We rent warehouse trucks, and customers keep asking for one that moves pallets by itself at night but that a temp can step onto and drive in the peak season. So I want a driverless reach stacker with a standing place for a driver. We'd build 200 a year. It carries 1,500 kg at a 500 mm load centre, on 1,200 x 1,000 mm pallets, and puts them on rack beams up to 2.7 m, floor to top within 12 seconds. Kerbs keep the truck back from the racks, so it has to set a pallet down with 250 mm between the pallet and the truck's own front. Standing still at full reach, it must hold 25% overload without tipping. Attachments get swapped, so the fork carriage must be ISO 2328 class 2.

The sites are dry, with level concrete. With the forks down and drawn in, it must stay under 3.1 m long, 1.3 m wide and 2.6 m high, turn within a 1.9 m radius, and weigh no more than 3.6 t because of our transporters. I need 1.5 m/s on the long runs and four hours of mixed work before it takes itself off to charge. It works among people, so it has to see them and stop, and anyone beside it must be able to stop it too.

Rental customers are not gentle. It will get scraped along racking, and you should reckon with 500 N on any control or panel a driver can grab. Our depots have ordinary hand tools and a hoist, so worn parts must come off with those. Build cost should stay under 38,000 euros, with no more than 10,000 euros of tooling in total. At 200 a year we won't earn back more than that.

The designer's answer:

**Getting the pallet past the truck's own nose**

The 250 mm gap to the kerb settles the layout. I can hang a scissor reach on a fixed mast, or roll the whole mast forward. A scissor puts its own depth between mast and load, and its weight goes up with the forks. A rolling mast costs two tracks in the legs, but it brings the pallet back toward the wheels for travel. I choose the rolling mast with 500 mm of travel. Drawn in, the fork face lies 73 mm ahead of the load axle; fully out it lies 573 mm ahead. The leg noses end at 275 mm, so the pallet stands 298 mm clear of them. To draw a pallet in, the truck first lifts it above the 415 mm shrouds.

At full reach the load centre is 573 + 500 = 1,073 mm ahead of the axle. The rated load then tips with 1,500 × 1.073 = 1,610 kg m, and the 25% overload with 2,012 kg m. I estimate that the truck's own weight holds 2,230 kg m. Much of that is ballast: thirteen flame-cut slabs under the floor, under the steps and round the drive unit, plus solid sills and a rear hood of 12.7 mm plate. A cast counterweight would be more compact, but its pattern would eat into the tooling money. The hood also takes scrapes, as do the 12.7 mm shroud sides at the front.

**One channel, twelve rollers**

Two mast stages give 3,100 mm at the forks from 1,550 mm of cylinder stroke, because two leaf chains double the carriage's travel. A single stage would need a mast over 3 m tall, which fails the 2.6 m limit.

The reach tracks and both mast stages use the same S355 channel, 126 × 55 mm with 18 mm walls, sawn to length. Each 89 mm roller runs in a 90 mm throat. A bronze plug in each roller stub takes the side load, and a set screw behind it takes up wear, so a depot can tighten a loose mast instead of replacing it.

The payload sits 828 mm ahead of the mast's centre: 14.7 kN × 0.828 m = 12.2 kN m. Over rollers 380 mm apart, with the forks shifted sideways and the carriage's weight added, that is about 21 kN on the worst mast roller. The front trolley rollers see about 26 kN. The rollers are rated 60 kN static.

Two lift cylinders of 45 mm bore stand outboard, where they keep out of the view between the rails. They lift twice the load and carriage plus the inner mast: (2 × 1,754 + 216) × 9.81 = 36.5 kN, or about 115 bar. At 160 mm/s that is 5.8 kW in the oil, so I take a 9 kW pump motor. The reach cylinder has a 30 mm rod. At full stroke it is 1,220 mm between pins and buckles at about 55 kN, against 23.6 kN at its 120 bar relief. A 25 mm rod would buckle at 27 kN, which leaves too little margin.

The mast stays upright. Only a frame on the carriage tilts, 3° down and 5° up, and the fork carrier slides on it by 50 mm each way on greased plastic pads. Tilting the whole mast by 5° would swing its top by some 300 mm at full height.

**Keeping weight on the one driven wheel**

A single drive wheel in the middle of the tail steers 90° each way, so the truck turns about the middle of its load axle. The wheelbase is 1,375 mm. A 4 kW motor stands still on the deck, and only the 20:1 gearbox and the wheel turn beneath it, which keeps the motor cables from twisting. At 2,200 rpm the 343 mm tyre runs at 1.98 m/s. Rolling 4,700 kg at 2% resistance takes 920 N, or 158 N m at the wheel, against 325 rated.

Steering on the spot is hardest empty with the mast in, when the tail carries about 18 kN. Scrubbing a 140 mm tyre then takes roughly 0.7 × 18,000 × 0.14 / 4 = 440 N m; the geared steering motor gives 650.

Braking is the weak side. Laden at full reach, the tail keeps only (2,230 − 1,610) × 9.81 / 1.375 = 4.4 kN. I therefore spring the two corner casters lightly, so that they steady the truck but leave most of the weight on the braked wheel. The controls also hold the truck to 0.3 m/s unless the mast is in, the forks are low and the drive end leads. Brakes on the load wheels would lift that limit, but they would add two brakes in the dirtiest place on the truck.

**Plate where it works, purchase where it wears**

At 200 a year the structure is mostly cut and welded plate: S355 in the load path, S235 for covers, floor and ballast. Bores that must line up across a weldment are cut after welding. The one formed plastic part is the console cover, vacuum-formed in ABS over a male tool, because a moulded one would need a costly tool. Cylinders, gearbox, motors, forks, tyres and bearings are bought.

The driver steps in from the side, over a 205 mm step onto a floor at 360 mm. Glass and a steel panel keep hands out of the mast. Two 70 × 40 × 6 mm posts carry the guard. The rated load laid on the middle of its roof, 0.68 m behind the feet, asks 10 kN m, or about 320 MPa where the pane's screw holes weaken the tubes, against a yield of 355. That leaves a tenth in hand for a load at rest, too little for one that falls, so the posts need a stronger tube, sized for the energy of the drop test. The battery stands across the back of the well: lithium iron phosphate, 48 V and 280 Ah, because it accepts short charges between jobs.

**Lines that follow the mast**

Hoses and two leads cross to the trolley in an energy chain under the floor. Those for the carriage run over a grooved pulley on the sheave axle, so they keep pace with the chains. The fork sensors' leads lie in grooves in the forks. Four safety scanners sit at the corners and contact bumpers run along the sides and tail. The stop buttons and safety sensors go straight to the safety controller, which can drop the brake and valves without the navigation computer.

The frame is welded first, then takes floor ballast, wheels, drive unit and rear ballast. The mast rolls in from the front as one unit and is closed in by two end stops. Forks, console, tank, battery, guard and hood follow. For service the hood lifts by eye bolts, the battery slides out at the entry, and each lift cylinder comes out forward once its straps, hose and end screws are off. For that the mast must be fully out, because the tracks otherwise cover the lower screws, and its inner stage propped up. Even then the track's end stops each lower screw after 10 mm, so the cylinder is raised off it as it turns.

**Check against the brief**

One need is missed: the guard's posts are too weak for a load that falls. The energy of the drop test for this truck has to be found, then how far the posts may bend before the roof reaches the driver, and from both the tube, its feet and their screws. The model that follows doesn't have that tube yet, which holds up its release.

- 1,500 kg at 500 mm: met in the lift (115 of 140 bar), the rollers (26 of 60 kN), the forks (rated 2,500 kg) and the mast rails (21 kN × 0.38 m / 110 cm³ = 73 MPa of 355). The welds have yet to be worked out, and the proof load tested.
- 25% overload at full reach: 2,012 against an estimated 2,230 kg m, with the mast straight. Each 10 mm that it leans at full lift adds 19 kg m, so its lean has to be worked out; to be tested.
- 2.7 m beams: met, fork tops reach 3,165 mm. Time: full lift takes 9.7 s at the design speed; to be tested.
- 250 mm gap: met, 298 mm.
- Length 2.80 m (limit 3.1), width 1.16 m (1.3), height 2.39 m over the roof sensor (2.6), turning radius 1.66 m (1.9): all met.
- Mass: about 3.2 t by estimate; to be weighed.
- 1.5 m/s: met by the gearing, with the drive end leading, the forks low and the mast in; stopping distance to be tested.
- Four hours: 13.4 kWh allows 3.4 kW on average, but only if run flat, and the truck must still reach its charger. The draw of mixed work has to be calculated; to be tested.
- ISO 2328 class 2 carriage: met. Its edges, 407 mm over lips 16 mm thick, fit class 2 hooks, and a centre notch locates the attachment. One with a closed back needs a flat front, so the two grease nipples there, which would stand out by 10.5 mm, sit 11 mm deep in the carrier, and the laser comes off with its plate by two screws, the backrest by six. Pallets: met with their 1,000 mm side along the forks. The other way round an even load has its centre at 600 mm, beyond the rating, and 25% overload would take 2,199 of the 2,230 kg m; that way the capacity plate allows 1,250 kg, which asks no more of the forks (1,250 × 0.6 = 1,500 × 0.5) and with 25% overload takes 1,833 kg m.
- 500 N on controls: 178 N m at the tiller's foot, 59 MPa in its tube, and under 100 MPa from the raised end of a turned handle, against a yield of 235: met. The panel reaches about 190 MPa if its full height shares the bending, but at its free top edge less of it does. The stress there isn't known yet; if it passes 235, the edge needs a fold. Tiller head, console cover, glass, screen and stop buttons to be tested.
- Scraping along racking: to be tested. The side bumpers stand out furthest, by 60 mm, and will wear first. The rear scanners stand 45 mm out from the hood's flanks, where a roof of thin sheet would fold onto them. Theirs are 12.7 mm plate welded to the hood and reach 5 mm past the scanners all round, so that rack uprights meet them first.
- Seeing people and stopping: fitted, with a stop button on each flank; to be tested.
- Depot service: wheels, pins and cylinders come off with hand tools and a hoist. Tyres are pressed on, so a depot swaps them with their hubs. Pressed mast rollers would need a puller, so their stubs are turned to a sliding fit, which rings that stand still allow, and a circlip holds each roller; to be tried on the first truck.
- Cost and tooling: not costed, so neither the 38,000 nor the 10,000 euros is shown; parts and forming tool must be priced before release. The shared channel, cut ballast and single forming tool serve them.

I accept some weak spots, but not a low roof. Stacking is for level floors only, because so little weight stays on the braked wheel. The shroud skirts hang 40 mm above the floor, so ramps and sills are out. Whether the transporters can load it without a ramp is still to be asked; if they can't, skirts and braking must be reworked for one. Headroom is 1.9 m above the mat, as a standing driver is normally given; under a roof 100 mm lower, tall drivers would have to stoop. The truck is 2.39 m high with it, still under 2.6 m. The roof's front bar lies 195 mm higher than the panel's top, and through that gap an arm could reach the mast, so a slanting pane of toughened glass closes it. The guard still needs its drop test.

design.py (build123d, millimetres) builds the pieces and their assembly, and ends with product, the parts list, where each made piece names the folder of its shop programs. Its other words: bodies: what moves as one, the first standing still; joins: how the copies of a body hold; joints: a tree, each at 0 in the pose drawn; stops: copies that meet at the end of a range; loops: pins that close a linkage; couples: gears, screws, belts and cables; rolls: how it runs on the floor; springs: their two ends; cables: drawn only; order: each copy with the way it comes from, and how far; show: about six seconds of the product at work; along: threaded on before the wire is fixed; carries: the load of its use; yearly: how many are made in a year; spec: the ratings, loads, sizes and flows of such a product; drives: what moves each axis; tools: tool points with their payload; unit: two parts of one bought reducer or screw. Part 1 of 6:

FILE: design.py
"""Driverless stand-on reach stacker for 1500 kg. x runs from the load axle to the drive end; the entry is at -y.

Frame pieces take the load axle and the floor as their datum. Mast and carriage pieces are drawn fully lowered.
"""

import math
from functools import cache

from build123d import *


# Stock plate
T2, T3, T5, T6, T10, T13, T16, T19 = 2.28, 3.04, 4.76, 6.35, 9.53, 12.7, 15.88, 19.05
T25, T38, T51, T76, T102, T152 = 25.4, 38.1, 50.8, 76.2, 101.6, 152.4

# Frame
HALF, CLEARANCE, STEP_Z, FLOOR_Z, CONSOLE_Z = 520, 66, 205, 360, 1150
NOSE_X, COLUMN_X, COLUMN_END, FRONT_X, REAR_X = -275, 250, 465, 400, 1235
SHROUD_Z, SHROUD_BREAK, SHROUD_TAIL, NOSE_R, BREAK_R = 415, 60, 325, 115, 70
LEG_Y, CROSS_X, BELLY_X, CASTER_GAP_Z = 366, 1062, 440, 185
LEG_OUT, SHROUD_IN = LEG_Y + T19, HALF - T13
SILL_Z, BELLY_Z, TOP_Z = FLOOR_Z - T19, CLEARANCE + T19, CONSOLE_Z + T19
WELL_X, BAY_X, STEP_X = FRONT_X + T10, REAR_X + T38, (COLUMN_X + REAR_X) / 2
SILL_Y = LEG_OUT + T76
DUCT_Y, DUCT_W, DUCT_H = 210, 110, 52  # cable ways under the floor
RISER_X, RISER_D, RISER_Z, LOOM_YS = 320, 40, 1010, (122, 440)  # cable ways up each column and into the console
BUMPER_Z, BUMPER_H, BUMPER_W, BUMPER_END, BUMPER_FROM = 70, 38, 60, 1140, 1432
BALLAST_X, BALLAST_L, BALLAST_EDGE, BALLAST_WS, BALLAST_PITCH = 750, 608, 278, (98, 230), 400  # the near stack leaves room for the energy chain
BALLAST_TOP, EYE_X, EYE_Y = BELLY_Z + 2 * T102, 690, 345  # M12 holes for eye bolts in the floor

# Rear housing
TAIL_X, TAIL_R, CORNER_R, TAIL_ANGLE = 1580, 760, 200, 27  # to let the drive unit swing
RIM_Z, RIM_RISE_X, RIM_RISE_Y, LID_DROP = 1180, 0.22, 0.08, 8
HOOD_X, HOOD_PLAY = REAR_X + 2, 3
TAB_L, TAB_W, TAB_EYE, TAB_SCREW, TAB_HOLE, TAB_ANGLE, HOOD_WASHER_T = 90, 34, 28, 65, 15, -5.5, 4  # the hood hangs on three tabs with wide holes
SCANNER_D, SCANNER_H, SCANNER_Z, SCANNER_R, SCANNER_ANGLE, WINDOW_ANGLE, GUARD_EDGE = 80, 95, 110, 232, 62, 27, 5
NOSE_SCANNER_X, NOSE_WINDOW, SPLASH_H = -234, 100, 105
WINDOW_TOP = SCANNER_Z + SCANNER_H + 4
TAIL_TIP = TAIL_X + TAIL_R * (1 / math.cos(math.radians(TAIL_ANGLE)) - 1)
CORNER_TIP = TAIL_TIP - HALF * math.tan(math.radians(TAIL_ANGLE))
CORNER_X, CORNER_Y = CORNER_TIP - CORNER_R * math.tan(math.radians(45 - TAIL_ANGLE / 2)), HALF - CORNER_R
VISOR_Z, VISOR_W, VISOR_SLOPE, VISOR_L, VISOR_LIP = 920, 120, 28, 160, 13

# Wheels: press-on bands 343 x 114 and 343 x 140 for hubs of 203.2
WHEEL_D, HUB_D, LOAD_W, DRIVE_W = 343, 203.2, 114, 140
AXLE_Z, LOAD_Y = WHEEL_D / 2, (LEG_OUT + SHROUD_IN) / 2
JOURNAL, BEARING_D, BEARING_W, HUB_DISH, AXLE_NECK, AXLE_CAP = 35, 80, 21, 10, 45, 8  # bearing 6307
BEARING_Y = LOAD_W / 2 - HUB_DISH
PRESS, STUB_PLAY, BAND_PRESS = 0.03, 0.02, 0.3  # interference of outer rings (P7), play of the mast rollers' inner rings (g6), interference of tyre bands
SHIM = 1  # picked from 0.2 to 2, so that the axle's cap seats as its shoulder meets the bearing
SPACER_L = LOAD_Y - BEARING_Y - LEG_OUT - SHIM

# Drive unit
WHEELBASE, STEER_RANGE, DECK_Z, GEARBOX_Z, CHAMBER_Z = 1375, 90, 453, 395, 350
MODULE, RING_TEETH, PINION_TEETH, BACKLASH, RING_H, RING_RECESS, RING_BORE = 3, 88, 22, 0.25, 28, 3, 180
SLEW_D, SLEW_BORE, SLEW_H, SLEW_OUT_PCD, SLEW_IN_PCD, SLEW_SINK, SLEW_BOLTS = 240, 115, 28, 217, 139, 8.6, 12
SLEW_Z, DECK_TOP, STEER_Y = GEARBOX_Z + RING_H - RING_RECESS, DECK_Z + T76, MODULE * (RING_TEETH + PINION_TEETH) / 2
MOTOR_D, MOTOR_H, MOTOR_PILOT, MOTOR_FOOT, SHAFT_D, BRAKE_D, BRAKE_H = 190, 300, 90, 16, 25, 165, 66
STEER_D, STEER_H, STEER_NOSE, STEER_SHAFT, PINION_H, PINION_HUB, HUB_OUT = 100, 330, 70, 32, 26, 28, 52
KEY_W, KEY_H, KEY_L, KEY_SUNK, KEY_DEEP, PINION_PRESS = 10, 8, 45, 5, 3.3, 0.02  # the pinion goes on warm, and shrinks tight
PINION_Z, PINION_RECESS, ENCODER_ANGLE, ENCODER_D, ENCODER_H, ENCODER_FACE = GEARBOX_Z + 2, 7, -45, 58, 70, 14
LAY_Y, SPUR_RATIO, BEVEL_RATIO, HUB_WEB, HUB_PILOT = 105, 2.7, 7.4, 22, 60

# Casters
CASTER_X, CASTER_Y, CASTER_D, CASTER_HUB, CASTER_AXLE, HUB_FLOAT, TRAIL = 1225, 310, 150, 60, 25, 0.5, 40
STEM_Z, ARM_Z, ARM_W, ARM_PLAY, ARM_PIVOT, ARM_STOP, ARM_TAIL, STOP_HOLE = 165, 195, 84, 1.5, 1395, 38, 22, 17
STEM_D, STEM_SEAT, STEM_BORE, STEM_BEARING, STEM_SHIM = 35, 62, 50, 18, 2  # bearing 32007; the shim is picked to suit the plate of the arm
HEIGHT_RING, HEIGHT_RINGS = 2.5, 6  # as the drive tyre wears, these go from under the arm to its top, one by one
# The springs rest lightly, to leave the weight on the braked wheel, and stiffen by 113 N a millimetre at the caster; after 10 mm the arm meets the post.
SPRING_X, SPRING_D, SPRING_WIRE, SPRING_L, SPRING_FREE, SPRING_COILS, SPRING_SINK, BUMP, POST_TIP = 1307, 62, 12, 100, 102, 4, 6, 6, 32
PIVOT_Z, SPRING_Z, HANGER_Y, HANGER_Z = ARM_Z + T51 / 2, ARM_Z + T51 - SPRING_SINK, ARM_W / 2 + ARM_PLAY + T19 / 2, 170
ARM_DROOP, ARM_SWING = 1, math.degrees(math.atan(BUMP / (ARM_PIVOT - SPRING_X + POST_TIP / 2))) - 0.02
STEM_SHOULDER, STEM_TOP = ARM_Z - HEIGHT_RINGS * HEIGHT_RING, ARM_Z + T51 + STEM_SHIM

# Rails and rollers: one channel serves the reach and both mast stages
RAIL_W, RAIL_H, RAIL_WALL = 126, 55, 18
ROLLER_D, ROLLER_W, ROLLER_PLAY, STUB_NECK, STUB_PILOT = 89, 32, 2, 10, 25
THRUST_D, THRUST_L, THRUST_PLAY, THRUST_FLOOR, THRUST_SCREW = 23, 18, 0.2, 24, 16  # a plug in each stub takes the side load; a screw sets its play, and a second locks that one
ROLLER_ROOM = RAIL_WALL + ROLLER_PLAY + ROLLER_W + STUB_NECK
OUTER_Y = LEG_Y - ROLLER_ROOM
INNER_Y = OUTER_Y - ROLLER_ROOM
CHEEK_Y = INNER_Y - ROLLER_ROOM

# Reach
REACH_IN, REACH_OUT, TRACK_X, TROLLEY_ROLLERS, TROLLEY_Z, TROLLEY_X, BUFFER_H = 240, 260, -235, (135, 755), 285, 102, 30
TRACK_Z = BELLY_Z + RAIL_W / 2
PIN_D, PIN_PLAY, PIN_HEAD_D, PIN_HEAD_H, LUG_REACH, EYE_W = 25, 0.06, 54, 6, 38, 30
LUG_Y = EYE_W / 2 + 0.5 + T19 / 2
REACH_ROD_X, REACH_BASE_X = TROLLEY_X + T19 + LUG_REACH, CROSS_X + T19 + LUG_REACH
END_STOP_X, END_STOP_H = TROLLEY_ROLLERS[0] - REACH_OUT - ROLLER_D / 2 - 3, 86  # the rollers meet it 3 beyond the cylinder's stroke

# Energy chain from the frame to the trolley
WAY_Y, WAY_W, WAY_H, WAY_WALL, WAY_R, WAY_END, WAY_X, WAY_BEND = -108, 119, 35, 8, 100, 50, 450, 640
WAY_Z, TROUGH_END, TROUGH_H = BALLAST_TOP + T10 + WAY_H / 2, 780, 40
TROUGH_Z = WAY_Z - 2 * WAY_R - WAY_H / 2

# Mast
MAST_X, MAST_FOOT, OUTER_TOP, MAST_TOP, STROKE, RISE = 15, 95, 2135, 2230, 1550, 350
HEAD_X, HEAD_Y, HEAD_FRONT, SKIRT_Z, SKIRT_END_Z = 150, 410, -20, 2145, 2105
HEAD_Z, MAST_FRONT, MAST_BACK = MAST_TOP - T38, MAST_X - RAIL_W / 2, MAST_X + RAIL_W / 2
ROLLER_ZS, TIE_ZS, TIE_X = (145, 525), (1380, 1870), 103
RAM_Y, RAM_D, RAM_BORE, RAM_ROD, RAM_FOOT, RAM_PORT, RAM_TOP = 334, 55, 45, 36, 247, 420, 2130
SHEAVE_X, SHEAVE_Z, SHEAVE_R, SHEAVE_W, CHAIN_D, PULLEY_Y = 65, 2120, 60, 34, 16, 55
SHEAVE_Y = PULLEY_Y + T19 + SPACER_L
CHAIN_Y, HOSE_YS, HOSE_D = SHEAVE_Y + BEARING_W / 2, (-40, -20, 0, 20, 40), 11
ANCHOR_L, ANCHOR_RISE = 110, 35  # two nuts on each anchor level the chains and take up their stretch
CLASP, TIE_Y = RAM_D / 2 + 1, RAM_Y + 58
WIRE_Y = 190

# Carriage; the carrier's edges are ISO 2328 class 2A: 407 over the lips, which are 16 wide and slope by 20 degrees, 76 above the fork's underside
FORK_X, FORK_T, FORK_W, FORK_L, FORK_Y, FORK_Z, FORK_TIP, TIP_L = -313, 40, 100, 1070, 205, 25, 22, 60
CARRIER_X, CARRIER_Y, CARRIER_Z, CARRIER_H, LIP, LIP_ANGLE = FORK_X + FORK_T, 300, FORK_Z + 76, 407, 16, 20
CARRIER_TOP, CARRIER_BACK, LIP_H = CARRIER_Z + CARRIER_H, CARRIER_X + T19, (T19 - LIP) / math.tan(math.radians(LIP_ANGLE))
WAIST_Y, WAIST_Z, LASER_Z = 258, 225, 65  # below its waist the carrier passes between the reach tracks at full sideshift
BACKREST_Y, BACKREST_Z, BACKREST_SOLID, BACKREST_BARS = 450, 970, 680, 6
PAD, PAD_WEB, PAD_H, PAD_PLAY, PAD_SINK, HOOK_T, HOOK_H, TILT_Y, TILT_Z, TILT_TOP = 6, 10, 32, 0.7, 4, 12, 50, 240, 144, 462
GREASE_W, GREASE_DEEP, GREASE_DOWN, GREASE_Y = 4, 2, 20, 60  # grooves along the pads, and the nipples that feed them
NIPPLE_SINK, NIPPLE_ROOM = 11, 20  # those in the carrier's front lie below its face, with room for the grease gun
TILT_FRONT = CARRIER_BACK + PAD_PLAY + PAD
TILT_BACK, HOOK_W = TILT_FRONT + T25, T25 + 2 * (PAD + PAD_PLAY) + HOOK_T
TILT_X, TILT_PIVOT_Z, TILT_RAM_Z, TILT_DOWN, TILT_UP, BUSH_D, BUSH_L = -150, 490, 208, 3, 5, 28, 20
BEAM_X, BEAM_Z, BRACE_X, EAR_Y = 45, 275, TILT_X + LUG_REACH, CHEEK_Y - T19 - 0.5 - T25 / 2
TILT_ROD_X, TILT_BASE_X = TILT_BACK + LUG_REACH, BEAM_X - LUG_REACH
SHIFT, SHIFT_X, SHIFT_Z, SHIFT_Y, SHIFT_LUG_Y, SHIFT_LUG_T, SHIFT_BORE = 50, -190, 300, -150, 110, T51, 50
SLEEVE_D, SLEEVE_HOLE, SLEEVE_FLANGE, SLEEVE_T, SLEEVE_PLAY = 20, 26, 38, 5, 0.3  # the rod floats in its lug and takes none of the load's weight
SHIFT_ROD_END = SHIFT_LUG_Y - SLEEVE_PLAY - SLEEVE_T
DOWEL_D, DOWEL_L, DOWEL_THREAD, DOWEL_SINK = 12, 40, 6, 1  # a pull dowel, ISO 8735, takes the side force from the lug into the carrier; the forks slide over it
DOWEL_GRIP, SHIFT_SCREW_Z, SHIFT_HOLE_DEEP = 0.02, 22, 28  # the dowel is tight in the lug and a push fit in the carrier
GROOVE_W, GROOVE_DEEP, LEAD_Y, LEAD_Z = 7.938, 7, -30, 378  # for the fork sensors' leads

# Console, guard and tiller
COVER_Y, COVER_Z, COVER_H, COVER_DEPTH, BULGE_Y, BULGE_DEPTH, COVER_RIM, COVER_WALL = 485, 1010, 236, 88, 135, 190, 20, 2.9
BOX_Y, BOX_Z, BOX_W, BOX_H, BOX_DEPTH, BOX_LIP = -262, 632, 415, 255, 78, 22
POST_X, POST_Y, POST_W, POST_H, POST_WALL, POST_R = 340, 450, 70, 40, 6, 10  # too weak for a falling load: the pair yields at 11 kN m, and the rated load at rest on the roof asks 10
BAR_W, BAR_H, BAR_WALL, BAR_R = 30, 50, 4, 6
PLUG_GRIP = 0.08  # the end plugs' interference in the posts
KNEE_Z, BEND_R, LEAN, ROOF_TOP, ROOF_FRONT, ROOF_END = 1545, 230, 12, 2320, 700, 1360
POST_Z, ROOF_Z, BAR_Z, ROOF_Y, ROOF_REAR = TOP_Z + T19, ROOF_TOP - POST_W / 2, ROOF_TOP - BAR_H / 2, POST_Y - POST_H / 2, ROOF_END - BAR_W / 2
LEAN_L = (ROOF_Z - KNEE_Z - BEND_R) / math.cos(math.radians(LEAN))
SLAT_YS, SLAT_H, LIDAR_X, CAMERA_X, CAMERA_Z, CAMERA_END = (-320, -195, -70, 70, 195, 320), 40, 1290, 1335, 2160, 1400
PANEL_FROM, PANEL_TO, SCREEN_Y, SCREEN_UP, TOWER_UP = 85, 500, -150, 305, 385
TOWER_LENS, STOP_X, STOP_Z, STOP_PLATE_L = 48, 200, 1700, 168
PANE_GAP, PANE_T, PANE_Z, PANE_TOP, PANE_SCREW_ZS = 50, 6, TOP_Z + 4, 1658, (1260, 1510)  # clear glass between the driver's hands and the mast
PANE_X = POST_X + POST_W / 2 + PANE_GAP
TOP_PANE_X, TOP_PANE_DOWN, TOP_PANE_ANGLE, TOP_PANE_L, TOP_PANE_PITCH, STRIP_L, STRIP_W = 571, 135, 47, 268, 220, 332, 40  # glass from the panel's top to the roof
TILLER_X, TILLER_D, TILLER_WALL, TILLER_RISE, TILLER_R, TILLER_LEAN, TILLER_L = 545, 40, 3, 74, 120, 20, 120
HANDLE_X, HANDLE_Z, HANDLE_T, HANDLE_SWING, CONDUIT_X, CONDUIT_Y, CONDUIT_D = 36, 110, 32, 45, 455, -270, 20

# Battery, drive bay and console fittings
BATTERY_X, BATTERY_END, BATTERY_YS, BATTERY_Z, CATCH_X, CATCH_L, CATCH_UP = 975, 1180, (-415, 204), 968, 1078, 130, 32
PUMP_X, PUMP_Y, PUMP_Z, PUMP_PORT_Z, SUCTION_Y, PRESSURE_Y, ELBOW_L, MOUNT_H, MOUNT_PITCH, PUMP_WAY = 1380, 320, 700, 570, 298, 345, 48, 20, 120, 134
TANK_Y, TANK_W, TANK_H, TANK_WALL, TANK_R, BAFFLE_H = 340, 200, 626, 4, 8, 350  # it holds 20 l of oil, of which the cylinders take 5.3
TANK_X, TANK_Z = CATCH_X, FLOOR_Z + T6
TAIL_D, TAIL_WALL, TAIL_BEND, TAIL_DIP, TAIL_OUT, DRAIN_UP, BOSS_H = 32, 1.5, 64, 106, 36, 22, 10
FILTER_X, FILTER_Y, FILLER_X, FILLER_Y, SLOT_Y, SLOT_Z = 1073, 382, 1020, 285, -225, 1040
CHASE_Y, CHASE_H, SWITCH_YS, SWITCH_UP, SWITCH_L = 398, 600, (302, 410), 45, 43
WEIGHT_YS, WEIGHTS, CORNER_WEIGHT_Y, WEIGHT_RODS = (-105, -295), 3, 382, ((1335, -455), (1440, -340))
INVERTER_YS, INVERTER_Z, VALVE_Y, BOARD_Y, BOARD_SIZE, STANDOFF_H = (-85, 105), 1020, -185, -400, (100, 150), 10
CHARGE_X, CHARGE_Z, CHARGE_HOLE = 1120, 273, 32
# The valve block's ports stand in two staggered rows: y, height above the block's middle, hose, its nut across flats
PORTS = {"return": (-266, -28, 19, 27), "pressure": (-238, 25, 19, 27), "reach out": (-214, -28, 11, 17), "reach in": (-193, 25, 11, 17), "lift": (-171, -28, 16, 24),
         "shift right": (-149, 25, 11, 17), "shift left": (-128, -28, 11, 17), "tilt up": (-107, 25, 11, 17), "tilt down": (-86, -28, 11, 17)}
PORT_X, PORT_DROP, GAUGE_UP, GAUGE_L = 383, 36, 74, 55
PEDAL_X, PEDAL_Y, BOARD_T, WIRE_EXIT = 720, 250, 1.6, 35

# Grease nipple M6, DIN 71412 A
GREASE_NIPPLE_D = 6  # thread, major diameter
GREASE_NIPPLE_DEEP = 5.5  # length of the thread
GREASE_NIPPLE_AF = 7  # hexagon, across flats
GREASE_NIPPLE_BODY = 3  # height of the hexagon
GREASE_NIPPLE_ANGLE = 0  # the head's lean from the thread's axis
GREASE_NIPPLE_Z = 3  # height at which the head's axis leaves the thread's
GREASE_NIPPLE_OUT = 0  # along the head's axis to its foot
GREASE_NIPPLE_HEAD = 6.5  # diameter of the head's bead, which the coupler grips

NEAR, FAR = SIDES = (-1, 1)
UP, DOWN, AFT, FORE, LEFT, RIGHT = (0, 0, 1), (0, 0, -1), (1, 0, 0), (-1, 0, 0), (0, -1, 0), (0, 1, 0)
CUT, LEAD_IN = Mode.SUBTRACT, 0.6
PITCH = {3: 0.5, 4: 0.7, 5: 0.8, 6: 1, 8: 1.25, 10: 1.5, 12: 1.75, 16: 2, 22: 1.5, 24: 1.5}
PASS = {3: 3.4, 4: 4.5, 5: 5.5, 6: 6.6, 8: 9, 10: 11, 12: 13.5, 16: 17.5}
CLIPS = {25: (1.2, 23.9, 1.3), 35: (1.5, 33, 1.6), 80: (2.5, 83.5, 2.65)}  # DIN 471 and 472: thickness, groove, its width
CLIP_LUGS = {25: (4.4, 3, 2, 4.2), 35: (5.6, 3.9, 2.5, 5), 80: (8.5, 7, 3, 10)}  # lug, back, plier hole, gap


# ---------------------------------------------------------------- sketches and features


def at(x, y, z, way=UP):
    """A place whose z points along way: the head of a screw, the mouth of a hole."""
    across = AFT if abs(way[0]) < 0.9 else RIGHT
    normal = Vector(way).normalized()
    return Location(Plane((x, y, z), x_dir=Vector(across) - normal * normal.dot(Vector(across)), z_dir=normal))


def grid(across, along, z=0):
    return [Pos(x, y, z) for x in sorted({-across / 2, across / 2}) for y in sorted({-along / 2, along / 2})]


def circle_of(count, pcd, z=0, start=0):
    return [Rot(0, 0, start + 360 * k / count) * Pos(pcd / 2, 0, z) for k in range(count)]


def on(parents, places):
    return [parent * place for parent in parents for place in places]


def flipped(places):
    return [place * Rot(180, 0, 0) for place in places]


def raised(places, by):
    return [place * Pos(0, 0, by) for place in places]


def outline(*corners):
    """A sketch through corners (u, v) or (u, v, radius)."""
    with BuildSketch() as sketch:
        with BuildLine():
            Polyline(*[c[:2] for c in corners], close=True)
        make_face()
        for u, v, radius in [c for c in corners if len(c) > 2 and c[2]]:
            fillet(sketch.vertices().sort_by_distance((u, v, 0))[0], radius)
    return sketch.sketch


def both_sides(*corners):
    """Corners of an outline that is symmetric about v = 0, from those of its upper half."""
    return [*corners, *[(c[0], -c[1], *c[2:]) for c in corners[::-1] if c[1]]]


def both_hands(*corners):
    """Corners of an outline that is symmetric about u = 0, from those of its right half."""
    return [*corners, *[(-c[0], *c[1:]) for c in corners[::-1] if c[0]]]


def panel(u, v, width, height, radius=0):
    return outline(*[(u + a * width / 2, v + b * height / 2, radius) for a, b in ((-1, -1), (1, -1), (1, 1), (-1, 1))])


def bent(thickness, *line):
    """The section of a bent sheet, which lies left of the line; each corner has its inside radius."""
    points = [Vector(*p[:2]) for p in line]
    ways = [(b - a).normalized() for a, b in zip(points, points[1:])]
    face, back = [], []
    for k, point in enumerate(points):
        before, after = ways[max(k - 1, 0)], ways[min(k, len(ways) - 1)]
        other = point + Vector(UP).cross(before + after) * (thickness / (1 + before.dot(after)))
        radii = (line[k][2] + thickness, line[k][2]) if len(line[k]) > 2 else (0, 0)
        radii = radii if before.cross(after).Z > 0 else radii[::-1]
        face.append((point.X, point.Y, radii[0]))
        back.append((other.X, other.Y, radii[1]))
    return outline(*face, *back[::-1])


def flat(sketch, z, thickness, mode=Mode.ADD):
    """Extrudes a plan (x, y) upward from z."""
    extrude(Plane.XY.offset(z) * sketch, thickness, dir=UP, mode=mode)


def upright(sketch, thickness, y=0, mode=Mode.ADD):
    """Extrudes a side view (x, z) evenly to both sides of y."""
    extrude(Plane.XZ.offset(thickness / 2 - y) * sketch, thickness, dir=RIGHT, mode=mode)


def across(sketch, x, thickness, mode=Mode.ADD):
    """Extrudes an end view (y, z) rearward from x."""
    extrude(Plane.YZ.offset(x) * sketch, thickness, dir=AFT, mode=mode)


def turned(*profile, place=Location(), mode=Mode.ADD):
    """Revolves corners (diameter, z) about the z of place."""
    section = place * (Plane.XZ * outline(*[(p[0] / 2, *p[1:]) for p in profile]))
    revolve(section, Plane(place).location.z_axis, mode=mode)


def bosses(places, diameter, height, mode=Mode.ADD):
    with Locations(*places):
        Cylinder(diameter / 2, height, align=(Align.CENTER, Align.CENTER, Align.MIN), mode=mode)


def holes(places, diameter, depth, under=0):
    """Holes that run down from each place, beginning under it by the thickness of what lies between."""
    bosses(raised(places, -under - depth), diameter, depth, CUT)


def seats(places, diameter, depth, both=False):
    """Bores for pins, bearings and spigots, with a lead-in at the mouth or at both ends."""
    end = [(diameter, LEAD_IN - depth), (diameter + 2 * LEAD_IN, -depth)] if both else [(diameter, -depth)]
    for place in places:
        turned((0, 0), (diameter + 2 * LEAD_IN, 0), (diameter, -LEAD_IN), *end, (0, -depth), place=place, mode=CUT)


def sunk_holes(places, size, depth, deeper=0):
    """Through holes with the countersink of ISO 10642; deeper: how far the heads lie under the face."""
    head = 2.24 * size + 2 * deeper
    for place in raised(places, deeper):
        turned((0, 0), (head, 0), (PASS[size], (PASS[size] - head) / 2), (PASS[size], -depth), (0, -depth), place=place, mode=CUT)


def path(start, *moves):
    """A centre line in the xz plane that starts upward: lengths, and bends (degrees toward +x, radius)."""
    point, heading = Vector(start), Vector(UP)
    with BuildLine() as line:
        for move in moves:
            if isinstance(move, tuple):
                angle, radius = move
                centre = point + Vector(RIGHT).cross(heading) * math.copysign(radius, angle)
                middle, end = (centre + (point - centre).rotate(Axis.Y, a) for a in (angle / 2, angle))
                ThreePointArc(point, middle, end)
                heading = heading.rotate(Axis.Y, angle)
            else:
                end = point + heading * move
                Line(point, end)
            point = end
    return Wire(line.edges())


def tail(inset, front=REAR_X):
    """The plan of the rear housing, inset from its outside."""
    shift = inset / math.cos(math.radians(TAIL_ANGLE))
    corner = CORNER_TIP - shift + inset * math.tan(math.radians(TAIL_ANGLE))
    return outline(*both_sides((front, HALF - inset), (corner, HALF - inset, CORNER_R - inset), (TAIL_TIP - shift, 0, TAIL_R - inset)))


def rim_z(x, y):
    return RIM_Z + RIM_RISE_X * (x - REAR_X) + RIM_RISE_Y * (y + HALF)


def on_tail(angle, z, out=0, along=0):
    """A place on the outside of the rear wall, facing out."""
    return Pos(TAIL_X - TAIL_R, 0, z) * Rot(0, 0, angle) * at(TAIL_R + out, along, 0, AFT)


def tilt_ram_length(angle):
    """From pin to pin of the tilt cylinder, with the fork tips raised by angle."""
    eye = Vector(TILT_ROD_X - TILT_X, 0, TILT_RAM_Z - TILT_PIVOT_Z).rotate(Axis.Y, angle)
    return (eye + Vector(TILT_X - TILT_BASE_X, 0, TILT_PIVOT_Z - TILT_RAM_Z)).length


# ---------------------------------------------------------------- places

INNER, LIFTED, DRIVE = Pos(0, 0, RISE), Pos(0, 0, 2 * RISE), Pos(WHEELBASE, 0, 0)
TURNED = [Rot(0, 0, 180), Location()]
LEGS = [Pos(0, s * (LEG_Y + T19 / 2), 0) for s in SIDES]
LOAD_WHEELS = [at(0, s * LOAD_Y, AXLE_Z, (0, s, 0)) for s in SIDES]
LOAD_BEARINGS = on(LOAD_WHEELS, [Pos(0, 0, -BEARING_Y), Pos(0, 0, BEARING_Y - BEARING_W)])
AXLE_HOLES = circle_of(3, 68)
STEPS = [Pos(STEP_X, 0, 0) * turn for turn in TURNED]
STEP_HOLES = [at(x, HALF, BUMPER_Z + BUMPER_H / 2, RIGHT) for x in (-375, -125, 125, 375)]
BUMPER_SINK = 14
REAR_BUMPER_HOLES = [on_tail(angle, BUMPER_Z + BUMPER_H / 2) for angle in (-21, -7, 7, 21)]
SILL_HOLES = [(x, 275) for x in (600, 980)]
FLOOR_XS, FLOOR_Y, FLOOR_END = (510, 720, 930, 995, 1205), LEG_OUT + T76 / 2, BATTERY_X - 8
FLOOR_SCREWS = [at(x, s * FLOOR_Y, FLOOR_Z) for s in SIDES for x in FLOOR_XS]
BALLASTS = [Pos(BALLAST_X, s * (BALLAST_EDGE - width / 2), BELLY_Z + k * T102) for s, width in zip(SIDES, BALLAST_WS) for k in (0, 1)]
BALLAST_BOLTS = on(BALLASTS[1::2], grid(BALLAST_PITCH, 0, T102))
FLOOR_EYES = [Pos(EYE_X, s * EYE_Y, FLOOR_Z) for s in SIDES]
TRACKS = [Pos((TRACK_X + CROSS_X) / 2, s * LEG_Y, TRACK_Z) * Rot(turn, 0, 0) * Rot(0, 90, 0) for s, turn in zip(SIDES, (180, 0))]
END_STOPS = [at((TRACK_X + END_STOP_X) / 2, s * (LEG_Y - RAIL_WALL - T25), TRACK_Z, (0, -s, 0)) for s in SIDES]
END_STOP_HOLES = grid(0, 44)
WAY_ENDS = [Pos(WAY_X + WAY_END / 2, WAY_Y, BALLAST_TOP + T10), Pos(WAY_X + WAY_END / 2 + 10, WAY_Y, TROUGH_Z)]
WAY_HOLES = grid(0, 70, 5)
WAY_SCREWS = [Pos(WAY_X + WAY_END / 2, y, BALLAST_TOP + T10) for y in (-255, -203)]
BUFFERS = [at(CROSS_X, s * (OUTER_Y - T19 / 2), TROLLEY_Z - 35, FORE) for s in SIDES]
HOOD_TABS = [*[Pos(REAR_X + T38 / 2, s * SHROUD_IN, CONSOLE_Z) * Rot(0, 0, -90 * s) for s in SIDES],
             Pos(TAIL_X - TAIL_R, 0, DECK_TOP) * Rot(0, 0, TAB_ANGLE) * Pos(math.sqrt((TAIL_R - T13) ** 2 - (TAB_W / 2) ** 2), 0, 0) * TURNED[0]]
HOOD_WASHERS, HOOD_EYES = on(HOOD_TABS, [Pos(TAB_SCREW, 0, T13)]), on(HOOD_TABS, [Pos(TAB_EYE, 0, 0)])
LID_SCREWS = [at(REAR_X - T3, y, CONSOLE_Z - 22, FORE) for y in (-390, -130, 130, 390)]
VISOR_SCREWS = [on_tail(0, VISOR_Z + 25, T3, s * 13) for s in SIDES]
VISOR = Pos(TAIL_X, 0, VISOR_Z) * Rot(0, -VISOR_SLOPE, 0) * at(0, 0, -VISOR_L + 42, FORE) * Rot(0, 0, 90)
VISOR_HOLES = flipped(grid(0, 50))

CASTERS = [Pos(CASTER_X, s * CASTER_Y, 0) for s in SIDES]
HANGERS = on(CASTERS, [Pos(-CASTER_X, s * HANGER_Y, 0) for s in SIDES])
CASTER_WHEELS = on(CASTERS, [at(TRAIL, s * (T25 + HUB_FLOAT) / 2, CASTER_D / 2, (0, s, 0)) for s in SIDES])
STEM_BEARINGS = on(CASTERS, [Pos(0, 0, ARM_Z), at(0, 0, ARM_Z + T51, DOWN)])
STEM_RINGS = on(CASTERS, [Pos(0, 0, STEM_SHOULDER + k * HEIGHT_RING) for k in range(HEIGHT_RINGS)])
HANGER_GRIP, KEEPER = 2 * HANGER_Y + T19, Pos(-20, 0, PIN_HEAD_H)
ARM_PINS = [at(ARM_PIVOT, s * (CASTER_Y + HANGER_GRIP / 2), PIVOT_Z, (0, s, 0)) for s in SIDES]
ARM_STOPS = [Pos(ARM_STOP, 0, 0) * place for place in ARM_PINS]
SPRING_POSTS = [at(SPRING_X, s * CASTER_Y, DECK_Z, DOWN) for s in SIDES]
POST_BODY, POST_PILOT = DECK_Z - SPRING_Z - SPRING_L, SPRING_L - BUMP
# The rear scanners stand out of the hood's corners, so that each sees along its whole flank and across the tail.
CORNERS = [Pos(CORNER_X, s * CORNER_Y, 0) * Rot(0, 0, s * SCANNER_ANGLE) for s in SIDES]
SCANNERS = [*[Pos(NOSE_SCANNER_X, s * LOAD_Y, SCANNER_Z) * TURNED[0] for s in SIDES], *on(CORNERS, [Pos(SCANNER_R, 0, SCANNER_Z)])]
SCANNER_HOLES = flipped(grid(0, 50))

RING_HOLES = circle_of(SLEW_BOLTS, SLEW_OUT_PCD, start=180 / SLEW_BOLTS)
SLEW_HOLES = circle_of(SLEW_BOLTS, SLEW_IN_PCD, start=180 / SLEW_BOLTS)
SLEW_SCREW_Z = DECK_TOP - 12
MOTOR, STEER_MOTOR = Pos(WHEELBASE, 0, DECK_TOP), Pos(WHEELBASE, STEER_Y, DECK_TOP)
MOTOR_HOLES, STEER_HOLES, BRAKE_HOLES = grid(160, 160), grid(84, 84), circle_of(3, 145, start=52)  # the front brake screw lies under the gap between the inverters
DRIVE_WHEEL = at(0, 0, AXLE_Z, LEFT)
WHEEL_HOLES = circle_of(5, 100, HUB_WEB - DRIVE_W / 2, 90)
PINION = Pos(WHEELBASE, STEER_Y, PINION_Z)
PINION_WASHER = PINION * at(0, 0, PINION_RECESS - T6, DOWN)
ENCODER, ENCODER_HOLES = DRIVE * Rot(0, 0, ENCODER_ANGLE) * Pos(0, STEER_Y, DECK_Z), flipped(grid(90, 0, -6))
PUMP = Pos(PUMP_X, PUMP_Y, PUMP_Z + MOUNT_H)
MOUNT_HOLES, PUMP_HOLES = grid(MOUNT_PITCH, MOUNT_PITCH), flipped(grid(0, 106.4, -12))
BRACKET_SCREWS = on([at(BAY_X + T10, PUMP_Y, PUMP_Z - 90, AFT)], grid(150, 60))
TANK = Pos(TANK_X, TANK_Y, TANK_Z)
TANK_HOLES = grid(140, TANK_W + 32)
TANK_TOP = TANK_Z + TANK_H + T16
FILTER, FILLER, FILTER_HOLES = Pos(FILTER_X, FILTER_Y, TANK_TOP), Pos(FILLER_X, FILLER_Y, TANK_TOP), grid(92, 0)
SPUD, DRAIN = at(TANK_X + TANK_W / 2, SUCTION_Y, PUMP_PORT_Z, AFT), at(TANK_X, TANK_Y + TANK_W / 2, TANK_Z + DRAIN_UP, RIGHT)
TAIL_START, TAIL_MOVES = (TANK_X + TANK_W / 2 - 14 - TAIL_BEND, SUCTION_Y, PUMP_PORT_Z - TAIL_BEND - TAIL_DIP), (TAIL_DIP, (90, TAIL_BEND), 14 + TAIL_OUT)
WEIGHT_TOPS = [at(x, y, DECK_TOP + WEIGHTS * T152) for x, y in WEIGHT_RODS]
CORNER_WEIGHTS = [Pos(0, 0, DECK_Z - (k + 0.5) * T102) * Rot(turn, 0, 0) for k in (0, 1) for turn in (180, 0)]

RAILS = lambda y: [Pos(MAST_X, s * y, 0) * turn for s, turn in zip(SIDES, TURNED)]
TROLLEY_STUBS = [at(x, s * OUTER_Y, TRACK_Z, (0, s, 0)) for s in SIDES for x in TROLLEY_ROLLERS]
MAST_STUBS = [INNER * at(MAST_X, s * INNER_Y, z, (0, s, 0)) for s in SIDES for z in ROLLER_ZS]
CARRIAGE_STUBS = [LIFTED * at(MAST_X, s * CHEEK_Y, z, (0, s, 0)) for s in SIDES for z in ROLLER_ZS]
STUBS = TROLLEY_STUBS + MAST_STUBS + CARRIAGE_STUBS
THRUST_PLUGS = raised(STUBS, STUB_NECK + ROLLER_W + ROLLER_PLAY - THRUST_PLAY - THRUST_L)
LUG_GRIP, PIVOT_GRIP = 2 * LUG_Y + T19, T19 + 0.5 + T25
LUG_FEET = [Pos(CROSS_X + T19, 0, TRACK_Z), Pos(TROLLEY_X + T19, 0, TRACK_Z),
            LIFTED * Pos(BEAM_X, 0, TILT_RAM_Z) * Rot(0, 0, 180), LIFTED * Pos(TILT_BACK, 0, TILT_RAM_Z)]
LUG_PINS = [foot * at(LUG_REACH, s * LUG_GRIP / 2, 0, (0, s, 0)) for foot, s in zip(LUG_FEET, (NEAR, FAR, NEAR, NEAR))]
PIVOT_PINS = [LIFTED * at(TILT_X, s * CHEEK_Y, TILT_PIVOT_Z, (0, s, 0)) for s in SIDES]
PIVOT_LUGS = [LIFTED * Pos(BRACE_X, s * (CHEEK_Y - PIVOT_GRIP - 0.5 - T19 / 2), TILT_PIVOT_Z) * TURNED[0] for s in SIDES]
STRAPS = [Pos(MAST_X - CLASP, 0, z + T51 / 2) * Rot(turn, 0, 0) for z in TIE_ZS for turn in (180, 0)]
STRAP_HOLES = [at(-T10, (RAM_Y + CLASP + TIE_Y) / 2, s * 12, FORE) for s in SIDES]
RAMS, RAM_SCREW = [Pos(MAST_X, s * RAM_Y, 0) for s in SIDES], at(0, 0, RAM_FOOT - T25, DOWN)
SHEAVE_AXIS = INNER * at(SHEAVE_X, 0, SHEAVE_Z, RIGHT)
SHEAVES = [INNER * at(SHEAVE_X, s * SHEAVE_Y, SHEAVE_Z, (0, s, 0)) for s in SIDES]
SHEAVE_LUGS = [INNER * Pos(0, s * (PULLEY_Y + T19 / 2), 0) for s in SIDES]
LUG_SINK = 11
LUG_HOLES = [Pos(SHEAVE_X + x, 0, MAST_TOP - LUG_SINK) for x in (-36, 0, 36)]
AXLE_LOCK = at(SHEAVE_X, 0, SHEAVE_Z - JOURNAL / 2 - 20, DOWN)
ANCHORS = [*[Pos(SHEAVE_X + SHEAVE_R, s * CHAIN_Y, TIE_ZS[1] + T51) for s in SIDES],
           *[LIFTED * Pos(SHEAVE_X - SHEAVE_R, s * CHAIN_Y, BEAM_Z + T19) for s in SIDES]]
ANCHOR_NUTS = flipped(raised(ANCHORS[:2], -T51) + raised(ANCHORS[2:], -T19))
ANCHOR_HEADS = raised(ANCHORS, ANCHOR_RISE)
WIRE_SENSORS = [at(CROSS_X, 85, SILL_Z - 26, FORE), Pos(TIE_X + 24, WIRE_Y, TIE_ZS[0] + T51) * Rot(0, 0, 90)]
WIRE_HOLES, CLAMP_HOLES = grid(116, 0), [Pos(TIE_X + 51, y, 22) for y in (-35, 35)]
CLAMPS = [Pos(0, 0, z + T51) for z in TIE_ZS]
PADS = [Pos(TILT_FRONT + T25 / 2, 0, TILT_TOP + PAD_WEB), Pos(TILT_FRONT + T25 / 2, 0, TILT_Z - PAD_WEB) * Rot(180, 0, 0)]
PAD_HOLES = grid(0, 360, -PAD_SINK)
HOOKS = [Pos(CARRIER_BACK, 0, TILT_TOP + PAD_WEB + HOOK_T), Pos(CARRIER_BACK, 0, TILT_Z - PAD_WEB - 2 * PAD_PLAY - HOOK_T) * Rot(180, 0, 0)]
HOOK_NIPPLES = [*[Pos((HOOK_W - HOOK_T) / 2, s * GREASE_Y, 0) for s in SIDES], *[at(HOOK_W, s * GREASE_Y, -HOOK_T - GREASE_DOWN, AFT) for s in SIDES]]
CARRIER_NIPPLES = [at(CARRIER_X + NIPPLE_SINK, s * GREASE_Y, TILT_Z - PAD_WEB + GREASE_DOWN, FORE) for s in SIDES]
NIPPLES = on([LIFTED], on(HOOKS[:1], HOOK_NIPPLES) + CARRIER_NIPPLES)
SHIFT_RAM = at(SHIFT_X, SHIFT_Y, SHIFT_Z, RIGHT)
SHIFT_FEET = [at(TILT_BACK + 14, SHIFT_Y + y, SHIFT_Z + z, AFT) for y in (55, 150) for z in (-40, 40)]
SHIFT_LUG_SCREWS = [at(CARRIER_X, SHIFT_LUG_Y + SHIFT_LUG_T / 2, SHIFT_Z + s * SHIFT_SCREW_Z, FORE) for s in SIDES]
DOWEL_HOLES = [at(CARRIER_X, SHIFT_LUG_Y + SHIFT_LUG_T / 2, SHIFT_Z, FORE)]
DOWELS = on([LIFTED], raised(DOWEL_HOLES, -DOWEL_SINK))
SLEEVES = [at(SHIFT_X, SHIFT_LUG_Y + SHIFT_LUG_T / 2 + s * (SHIFT_LUG_T / 2 + SLEEVE_PLAY + SLEEVE_T), SHIFT_Z, (0, s, 0)) for s in SIDES]
FORKS = [LIFTED * Pos(0, s * FORK_Y, 0) for s in SIDES]
TIP_X, FORK_TOP = FORK_X - FORK_L + TIP_L, CARRIER_TOP + 37
TIP_HOLES = [at(TIP_X, y, FORK_Z + FORK_T - FORK_TIP / 2, FORE) for y in (-20, 20)]
LEAD_HOLES = [at(FORK_X + FORK_T / 2, FORK_W / 2, SHIFT_Z, RIGHT)]  # for the tip sensor's lead
LATCH = at(CARRIER_X + LIP / 2 + 2, 0, FORK_TOP)
BACKREST_SCREWS = [at(CARRIER_X - T10, s * (CARRIER_Y - 20), z, FORE) for s in SIDES for z in (260, 365, 470)]
LASER_SCREWS = [at(CARRIER_X - T6, s * 50, CARRIER_Z + 17.5, FORE) for s in SIDES]

GUARD_FEET = [Pos(POST_X, s * POST_Y, TOP_Z) for s in SIDES]
GUARD_HOLES = grid(108, 64, T19)
POST_MOVES = (KNEE_Z - POST_Z, (LEAN, BEND_R), LEAN_L, (90 - LEAN, BEND_R),
              ROOF_END - POST_X - BEND_R - LEAN_L * math.sin(math.radians(LEAN)))
LEANING = Pos(POST_X + BEND_R, 0, KNEE_Z) * Rot(0, LEAN, 0) * Pos(-BEND_R, 0, 0)
PANEL_SCREWS = [LEANING * at(POST_W / 2 + T3, s * POST_Y, z, AFT) for s in SIDES for z in (PANEL_FROM + 45, PANEL_FROM + 110, LEAN_L - 100)]
SCREEN = LEANING * at(POST_W / 2 + T3, SCREEN_Y, SCREEN_UP, AFT)
SCREEN_HOLES = flipped(grid(100, 75))
TOWER = LEANING * at(0, -POST_Y - POST_H / 2, TOWER_UP - 45, LEFT)
TOWER_HOLES = [Pos(0, -28), Pos(0, -52)]
SCREEN_LEAD, LEAD_HOLE = LEANING * at(0, -ROOF_Y, SCREEN_UP - 60, RIGHT), 13
STOP_LEADS = [LEANING * at(0, s * ROOF_Y, 35, (0, -s, 0)) for s in SIDES]
ROOF_LEAD, ROOF_HOLE = at(ROOF_REAR, ROOF_Y + POST_WALL, BAR_Z, RIGHT), 18
PANE_SEATS = [at(PANE_X - PANE_GAP, s * POST_Y, z, AFT) for s in SIDES for z in PANE_SCREW_ZS]
TOP_PANE = Pos(TOP_PANE_X, 0, ROOF_TOP - TOP_PANE_DOWN) * Rot(0, -TOP_PANE_ANGLE, 0)
PANE_STRIPS = [TOP_PANE * Pos(0, s * (ROOF_Y - STRIP_W / 2), 0) for s in SIDES]
TOP_PANE_SEATS = on(PANE_STRIPS, flipped(grid(TOP_PANE_PITCH, 0)))
LIDAR, LIDAR_HOLES = Pos(LIDAR_X, 0, ROOF_TOP + T6), grid(92, 92)
CAMERA, CAMERA_HOLES = Pos(CAMERA_X, 0, CAMERA_Z + T3), flipped(grid(70, 80))
TILLER_MOVES = (TILLER_RISE, (-TILLER_LEAN, TILLER_R), TILLER_L)
TILLER_Z = TOP_Z + T10
TILLER_END = Pos(TILLER_X - TILLER_R, 0, TILLER_Z + TILLER_RISE) * Rot(0, -TILLER_LEAN, 0) * Pos(TILLER_R, 0, TILLER_L)
TILLER_FEET = [Pos(TILLER_X, 0, TOP_Z), TILLER_END * Pos(0, 0, T10) * Rot(180, 0, 0)]
TILLER_HOLES = circle_of(4, 70, T10, 45)
STOPS = [at(STOP_X, s * ROOF_Y, STOP_Z, (0, s, 0)) for s in SIDES]
STOP_HOLES = [Pos(-20, -27, 0), Pos(20, 27, 0)]
COVER = at(WELL_X, 0, COVER_Z, AFT)
COVER_HOLES = [Pos(y, -COVER_H / 2 - 12, COVER_WALL) for y in (-400, -250, 250, 400)] + \
              [Pos(s * (COVER_Y + 12), z, COVER_WALL) for s in SIDES for z in (-40, 80)]
SWITCHES = [Pos(y, SWITCH_UP, COVER_DEPTH) for y in SWITCH_YS]  # key and stop button on the console
CHASES = [Pos(REAR_X, 0, FLOOR_Z + 2 + CHASE_H / 2) * Rot(turn, 0, 0) for turn in (180, 0)]
CHASE_HOLES = [at(-T2, CHASE_Y + 32, k * (CHASE_H / 2 - 60), FORE) for k in (-1, 0, 1)]
BOX = at(WELL_X, BOX_Y, BOX_Z, AFT)
BOX_HOLES = grid(BOX_W - 80, BOX_H + BOX_LIP + 2, T2)
BOARD = at(WELL_X + STANDOFF_H, BOARD_Y, BOX_Z, AFT)
BOARD_HOLES = grid(BOARD_SIZE[0] - 10, BOARD_SIZE[1] - 10) + grid(BOARD_SIZE[0] - 10, 0)
CATCHES = [Pos(CATCH_X, y, z) * TURNED[0] for y, z in zip(BATTERY_YS, (FLOOR_Z, BATTERY_Z))]  # the far one holds the battery's top to the tank
CATCH_FOOT, CATCH_WALL = [at(x, 30, T5) for x in (-45, 45)], [at(0, T5, CATCH_UP, RIGHT)]
BATTERY_HOLES, BATTERY_EYES = on(CATCHES[:1], CATCH_WALL) + on(CATCHES[1:], CATCH_FOOT), [Pos(CATCH_X, sum(BATTERY_YS) / 2 + s * 200, BATTERY_Z) for s in SIDES]
GAUGE = Pos(PORT_X, PORTS["lift"][0], BOX_Z + GAUGE_UP)
EAR = 6  # thickness of the mounting ears of bought units

# Bought units on ears: place, width, height, depth, screw size
UNITS = {
    "Traction inverter": (at(BAY_X + T10, INVERTER_YS[0], INVERTER_Z, AFT), 170, 180, 72, 6),
    "Pump inverter": (at(BAY_X + T10, INVERTER_YS[1], INVERTER_Z, AFT), 170, 180, 72, 6),
    "Steering controller": (at(BAY_X, -235, 900, AFT), 100, 76, 45, 6),
    "Contactor": (at(BAY_X, -385, 1075, AFT), 190, 90, 70, 6),
    "Battery plug": (at(REAR_X, -390, 1050, FORE), 110, 60, 40, 6),
    "Computer": (at(WELL_X, 0, COVER_Z - 10, AFT), 200, 130, 75, 5),
    "Safety controller": (at(WELL_X, -215, COVER_Z, AFT), 130, 110, 60, 5),
    "Fuse box": (at(WELL_X, -302, COVER_Z, AFT), 36, 110, 60, 5),
    "Ethernet switch": (at(WELL_X, -360, COVER_Z, AFT), 70, 110, 60, 5),
    "Converter": (at(WELL_X, 215, COVER_Z, AFT), 130, 110, 60, 5),
    "Sounder": (at(WELL_X, 360, COVER_Z, AFT), 70, 70, 40, 5),
    "Valve block": (at(WELL_X, VALVE_Y, BOX_Z, AFT), 230, 190, 60, 6),
    "Charging contacts": (at(CHARGE_X, SILL_Y, CHARGE_Z, RIGHT), 140, 80, 30, 6),
    "Pallet laser": (LIFTED * at(CARRIER_X - T6, 0, LASER_Z, FORE) * Rot(0, 0, 90), 50, 90, 32, 5),
    "Pedal": (Pos(PEDAL_X, PEDAL_Y, FLOOR_Z), 150, 110, 28, 5),
}


def ears(name):
    _, width, height, _, _ = UNITS[name]
    return grid(width - 24 if width > 140 else 0, height + 20, EAR)


def ear_holes(*names, depth, under=0, datum=Location()):
    for name in names:
        holes(on([datum.inverse() * UNITS[name][0]], ears(name)), UNITS[name][4], depth, EAR + under)


# ---------------------------------------------------------------- frame


def shroud_line():
    return [(COLUMN_X, SHROUD_TAIL), (SHROUD_BREAK, SHROUD_Z, BREAK_R), (NOSE_X, SHROUD_Z, NOSE_R), (NOSE_X, CLEARANCE)]


def make_leg_plate():
    with BuildPart() as part:
        upright(outline(*shroud_line(), (CROSS_X + T19, CLEARANCE), (CROSS_X + T19, CASTER_GAP_Z, 15), (REAR_X, CASTER_GAP_Z), (REAR_X, SILL_Z),
                        (FRONT_X, SILL_Z), (FRONT_X, CONSOLE_Z), (COLUMN_X, CONSOLE_Z)), T19)
        seats([at(0, T19 / 2, AXLE_Z, RIGHT)], JOURNAL, T19, both=True)
        holes([at(x, T19 / 2, z, RIGHT) for x, z in SILL_HOLES], PASS[12], T19)
        holes([at(CHARGE_X, T19 / 2, CHARGE_Z, RIGHT)], CHARGE_HOLE, T19)  # for the charging leads
    return part.part


def make_shroud_side():
    with BuildPart() as part:
        upright(outline(*shroud_line(), (-WHEEL_D / 3, CLEARANCE - 26, 40), (WHEEL_D / 3, CLEARANCE - 26, 40), (COLUMN_X, CLEARANCE)), T13)
        centre = at(0, T13 / 2, AXLE_Z, RIGHT)
        seats([centre], AXLE_NECK, T13, both=True)
        holes(on([centre], AXLE_HOLES), 8, T13)
    return part.part


def make_fender():
    with BuildPart() as part:
        upright(bent(T6, *[(*c[:2], c[2] - T6) if len(c) > 2 else c for c in shroud_line()]), SHROUD_IN - LEG_OUT)
        across(panel(0, SCANNER_Z + SCANNER_H / 2, NOSE_WINDOW, SCANNER_H + 4, 8), NOSE_X, T6, CUT)  # the scanner looks and comes out through it
    return part.part


def make_nose_shelf():  # its back keeps the wheel's dirt off the scanner
    back = -SCANNER_D / 2 - 7
    with BuildPart() as part:
        upright(bent(T6, (back - T6, SPLASH_H), (back - T6, -T6, 6.5), (NOSE_SCANNER_X - NOSE_X - T6, -T6)), SHROUD_IN - LEG_OUT)
        holes(flipped(SCANNER_HOLES), PASS[5], T6)
    return part.part


def make_step():
    with BuildPart() as part:
        across(bent(T6, (HALF, CLEARANCE), (HALF, STEP_Z, 10), (LEG_OUT, STEP_Z)), COLUMN_X - STEP_X, REAR_X - COLUMN_X)
        holes(STEP_HOLES, 6, T6)
        holes([at(s * (STEP_X - RISER_X), LOAD_Y, STEP_Z) for s in SIDES], RISER_D, T6)
        holes([at(0, HALF, BUMPER_Z + BUMPER_H / 2, RIGHT)], 13, T6)  # for the bumper's lead
    return part.part


def make_column():
    with BuildPart() as part:
        flat(bent(T6, (COLUMN_END, HALF), (COLUMN_X, HALF, 10), (COLUMN_X, LEG_OUT)), (STEP_Z - CONSOLE_Z) / 2, CONSOLE_Z - STEP_Z)
    return part.part

def make_front_bulkhead():
    with BuildPart() as part:
        across(panel(0, (SILL_Z + CONSOLE_Z) / 2, 2 * (HALF - T6), CONSOLE_Z - SILL_Z), FRONT_X, T10)
        across(panel(VALVE_Y + 6, BOX_Z, 212, 156, 12), FRONT_X, T10, CUT)  # the valve block's ports face the mast
        holes([at(WELL_X, s * y, RISER_Z, AFT) for s in SIDES for y in LOOM_YS], RISER_D, T10)
        holes([at(WELL_X, -430, BOX_Z + 105, AFT)], 26, T10)
        for y, width in ((-165, 232), (DUCT_Y, DUCT_W)):
            across(panel(y, SILL_Z, width, 2 * T19, 6), FRONT_X, T10, CUT)
        ear_holes("Computer", "Safety controller", "Fuse box", "Ethernet switch", "Converter", "Sounder", "Valve block", depth=T10)
        holes(on([COVER], COVER_HOLES), 5, T10, COVER_WALL)
        holes(on([BOX], BOX_HOLES), 5, T10, T2)
        holes(on([BOARD], BOARD_HOLES), 3, T10, STANDOFF_H)
    return part.part


def make_console_top():
    edge = WELL_X + COVER_DEPTH + 6
    with BuildPart() as part:
        flat(outline(*both_sides((FRONT_X, LEG_Y, 8), (COLUMN_X - 6, LEG_Y, 8), (COLUMN_X - 6, HALF + 4, 22), (edge, HALF + 4, 35),
                                 (edge, BULGE_Y + 75, 60), (WELL_X + BULGE_DEPTH + 6, BULGE_Y - 15, 70))), CONSOLE_Z, T19)
        holes(on(GUARD_FEET, GUARD_HOLES), 12, T19, T19)
        holes(on(TILLER_FEET[:1], TILLER_HOLES), 6, T19, T10)
        holes([*GUARD_FEET, TILLER_FEET[0], Pos(CONDUIT_X, CONDUIT_Y, TOP_Z)], 21, T19)
    return part.part


def make_belly_plate():
    with BuildPart() as part:
        flat(panel((BELLY_X + CROSS_X + T19) / 2, 0, CROSS_X + T19 - BELLY_X, 2 * LEG_Y), CLEARANCE, T19)
        holes(BALLAST_BOLTS, 16, T19, 2 * T102)
    return part.part


def make_cross_member():
    slot, duct_z = EYE_W / 2 + 0.5, SILL_Z - DUCT_H
    with BuildPart() as part:
        across(outline(*both_hands((LEG_Y, BELLY_Z), (LEG_Y, SILL_Z), (DUCT_Y + DUCT_W / 2, SILL_Z), (DUCT_Y + DUCT_W / 2, duct_z, 10),
                                   (DUCT_Y - DUCT_W / 2, duct_z, 10), (DUCT_Y - DUCT_W / 2, SILL_Z), (slot, SILL_Z), (slot, TRACK_Z - 35, 8))), CROSS_X, T19)
        holes(BUFFERS, 8, T19)
        holes(on(WIRE_SENSORS[:1], WIRE_HOLES), 5, T19)
    return part.part


def rail_section():
    """Hot-rolled mast channel; its back lies on v = 0."""
    return outline(*both_hands((RAIL_W / 2, 0), (RAIL_W / 2, -RAIL_H), (RAIL_W / 2 - RAIL_WALL, -RAIL_H), (RAIL_W / 2 - RAIL_WALL, -RAIL_WALL)))


def make_reach_track():
    with BuildPart() as part:
        flat(rail_section(), (TRACK_X - CROSS_X) / 2, CROSS_X - TRACK_X)
        holes(on([TRACKS[1].inverse() * END_STOPS[1]], END_STOP_HOLES), 12, RAIL_WALL, T25)
    return part.part


def make_end_stop():  # closes the track once the mast is in
    with BuildPart() as part:
        flat(panel(0, 0, END_STOP_X - TRACK_X, END_STOP_H, 3), -T25, T25)
        sunk_holes(END_STOP_HOLES, 12, T25)
    return part.part


def make_rear_bulkhead():
    edge = SHROUD_IN - HOOD_PLAY
    with BuildPart() as part:
        across(outline(*both_hands((LEG_Y - 6, DECK_Z, 20), (LEG_Y - 6, CASTER_GAP_Z), (edge, CASTER_GAP_Z), (edge, CONSOLE_Z))), REAR_X, T38)
        across(panel(SLOT_Y, SLOT_Z, 80, 150, 30), REAR_X, T38, CUT)
        across(panel(PUMP_Y, PUMP_PORT_Z, 104, 60, 20), REAR_X, T38, CUT)
        ear_holes("Traction inverter", "Pump inverter", depth=20, under=T10)
        ear_holes("Steering controller", "Contactor", "Battery plug", depth=16)
        holes(BRACKET_SCREWS, 10, 28, T10)
        holes(HOOD_WASHERS[:2], 10, 28, T13)
        holes(HOOD_EYES[:2], 14, 10)  # room for the eye bolts' ends
        holes(LID_SCREWS, 6, 20, T3)
        holes(on(CHASES, CHASE_HOLES), 5, 16, T2)
    return part.part


def make_deck():
    with BuildPart() as part:
        flat(tail(T13 + HOOD_PLAY, BAY_X), DECK_Z, T76)
        seats([MOTOR], MOTOR_PILOT, T76)
        seats([STEER_MOTOR], STEER_NOSE, T76)
        holes(on([MOTOR], SLEW_HOLES), PASS[8], T76)
        holes(on([MOTOR], SLEW_HOLES), 15, DECK_TOP - SLEW_SCREW_Z)
        holes(on([MOTOR], MOTOR_HOLES), 10, 28)
        holes(on([STEER_MOTOR], STEER_HOLES), 8, 22)
        holes([ENCODER * at(0, 0, 0, DOWN)], ENCODER_D + 2, T76)
        holes(on([ENCODER], ENCODER_HOLES), 5, 16, EAR)
        holes(WEIGHT_TOPS, 16, 40, WEIGHTS * T152)
        holes(SPRING_POSTS, 12, 34)
        holes(HOOD_WASHERS[2:], 10, 28, T13)
        holes(HOOD_EYES[2:], 14, 10)  # room for the eye bolt's end
    return part.part


def pin_holes(x, z):
    """For a pivot pin and its screw, in a plate that stands on y = 0."""
    seats([at(x, T19 / 2, z, RIGHT)], PIN_D, T19, both=True)
    holes([at(x, T19 / 2, z, RIGHT) * KEEPER], 6, T19, PIN_HEAD_H)


def make_caster_hanger():
    with BuildPart() as part:
        upright(panel(ARM_PIVOT + 13, (HANGER_Z + DECK_Z) / 2, 2 * (ARM_STOP + ARM_TAIL - 13), DECK_Z - HANGER_Z), T19)
        pin_holes(ARM_PIVOT, PIVOT_Z)
        holes([at(ARM_PIVOT + ARM_STOP, T19 / 2, PIVOT_Z, RIGHT)], 12.2, T19)
    return part.part


def make_corner_shelf():
    """Lies in the hood's window and carries a rear scanner."""
    half = SCANNER_D / 2 + 1.5
    with BuildPart() as part:
        flat(outline(*both_sides((CORNER_R - T13 - SCANNER_R, half), (half, half, half - 1))), -T10, T10)
        holes(flipped(SCANNER_HOLES), PASS[5], T10)
    return part.part
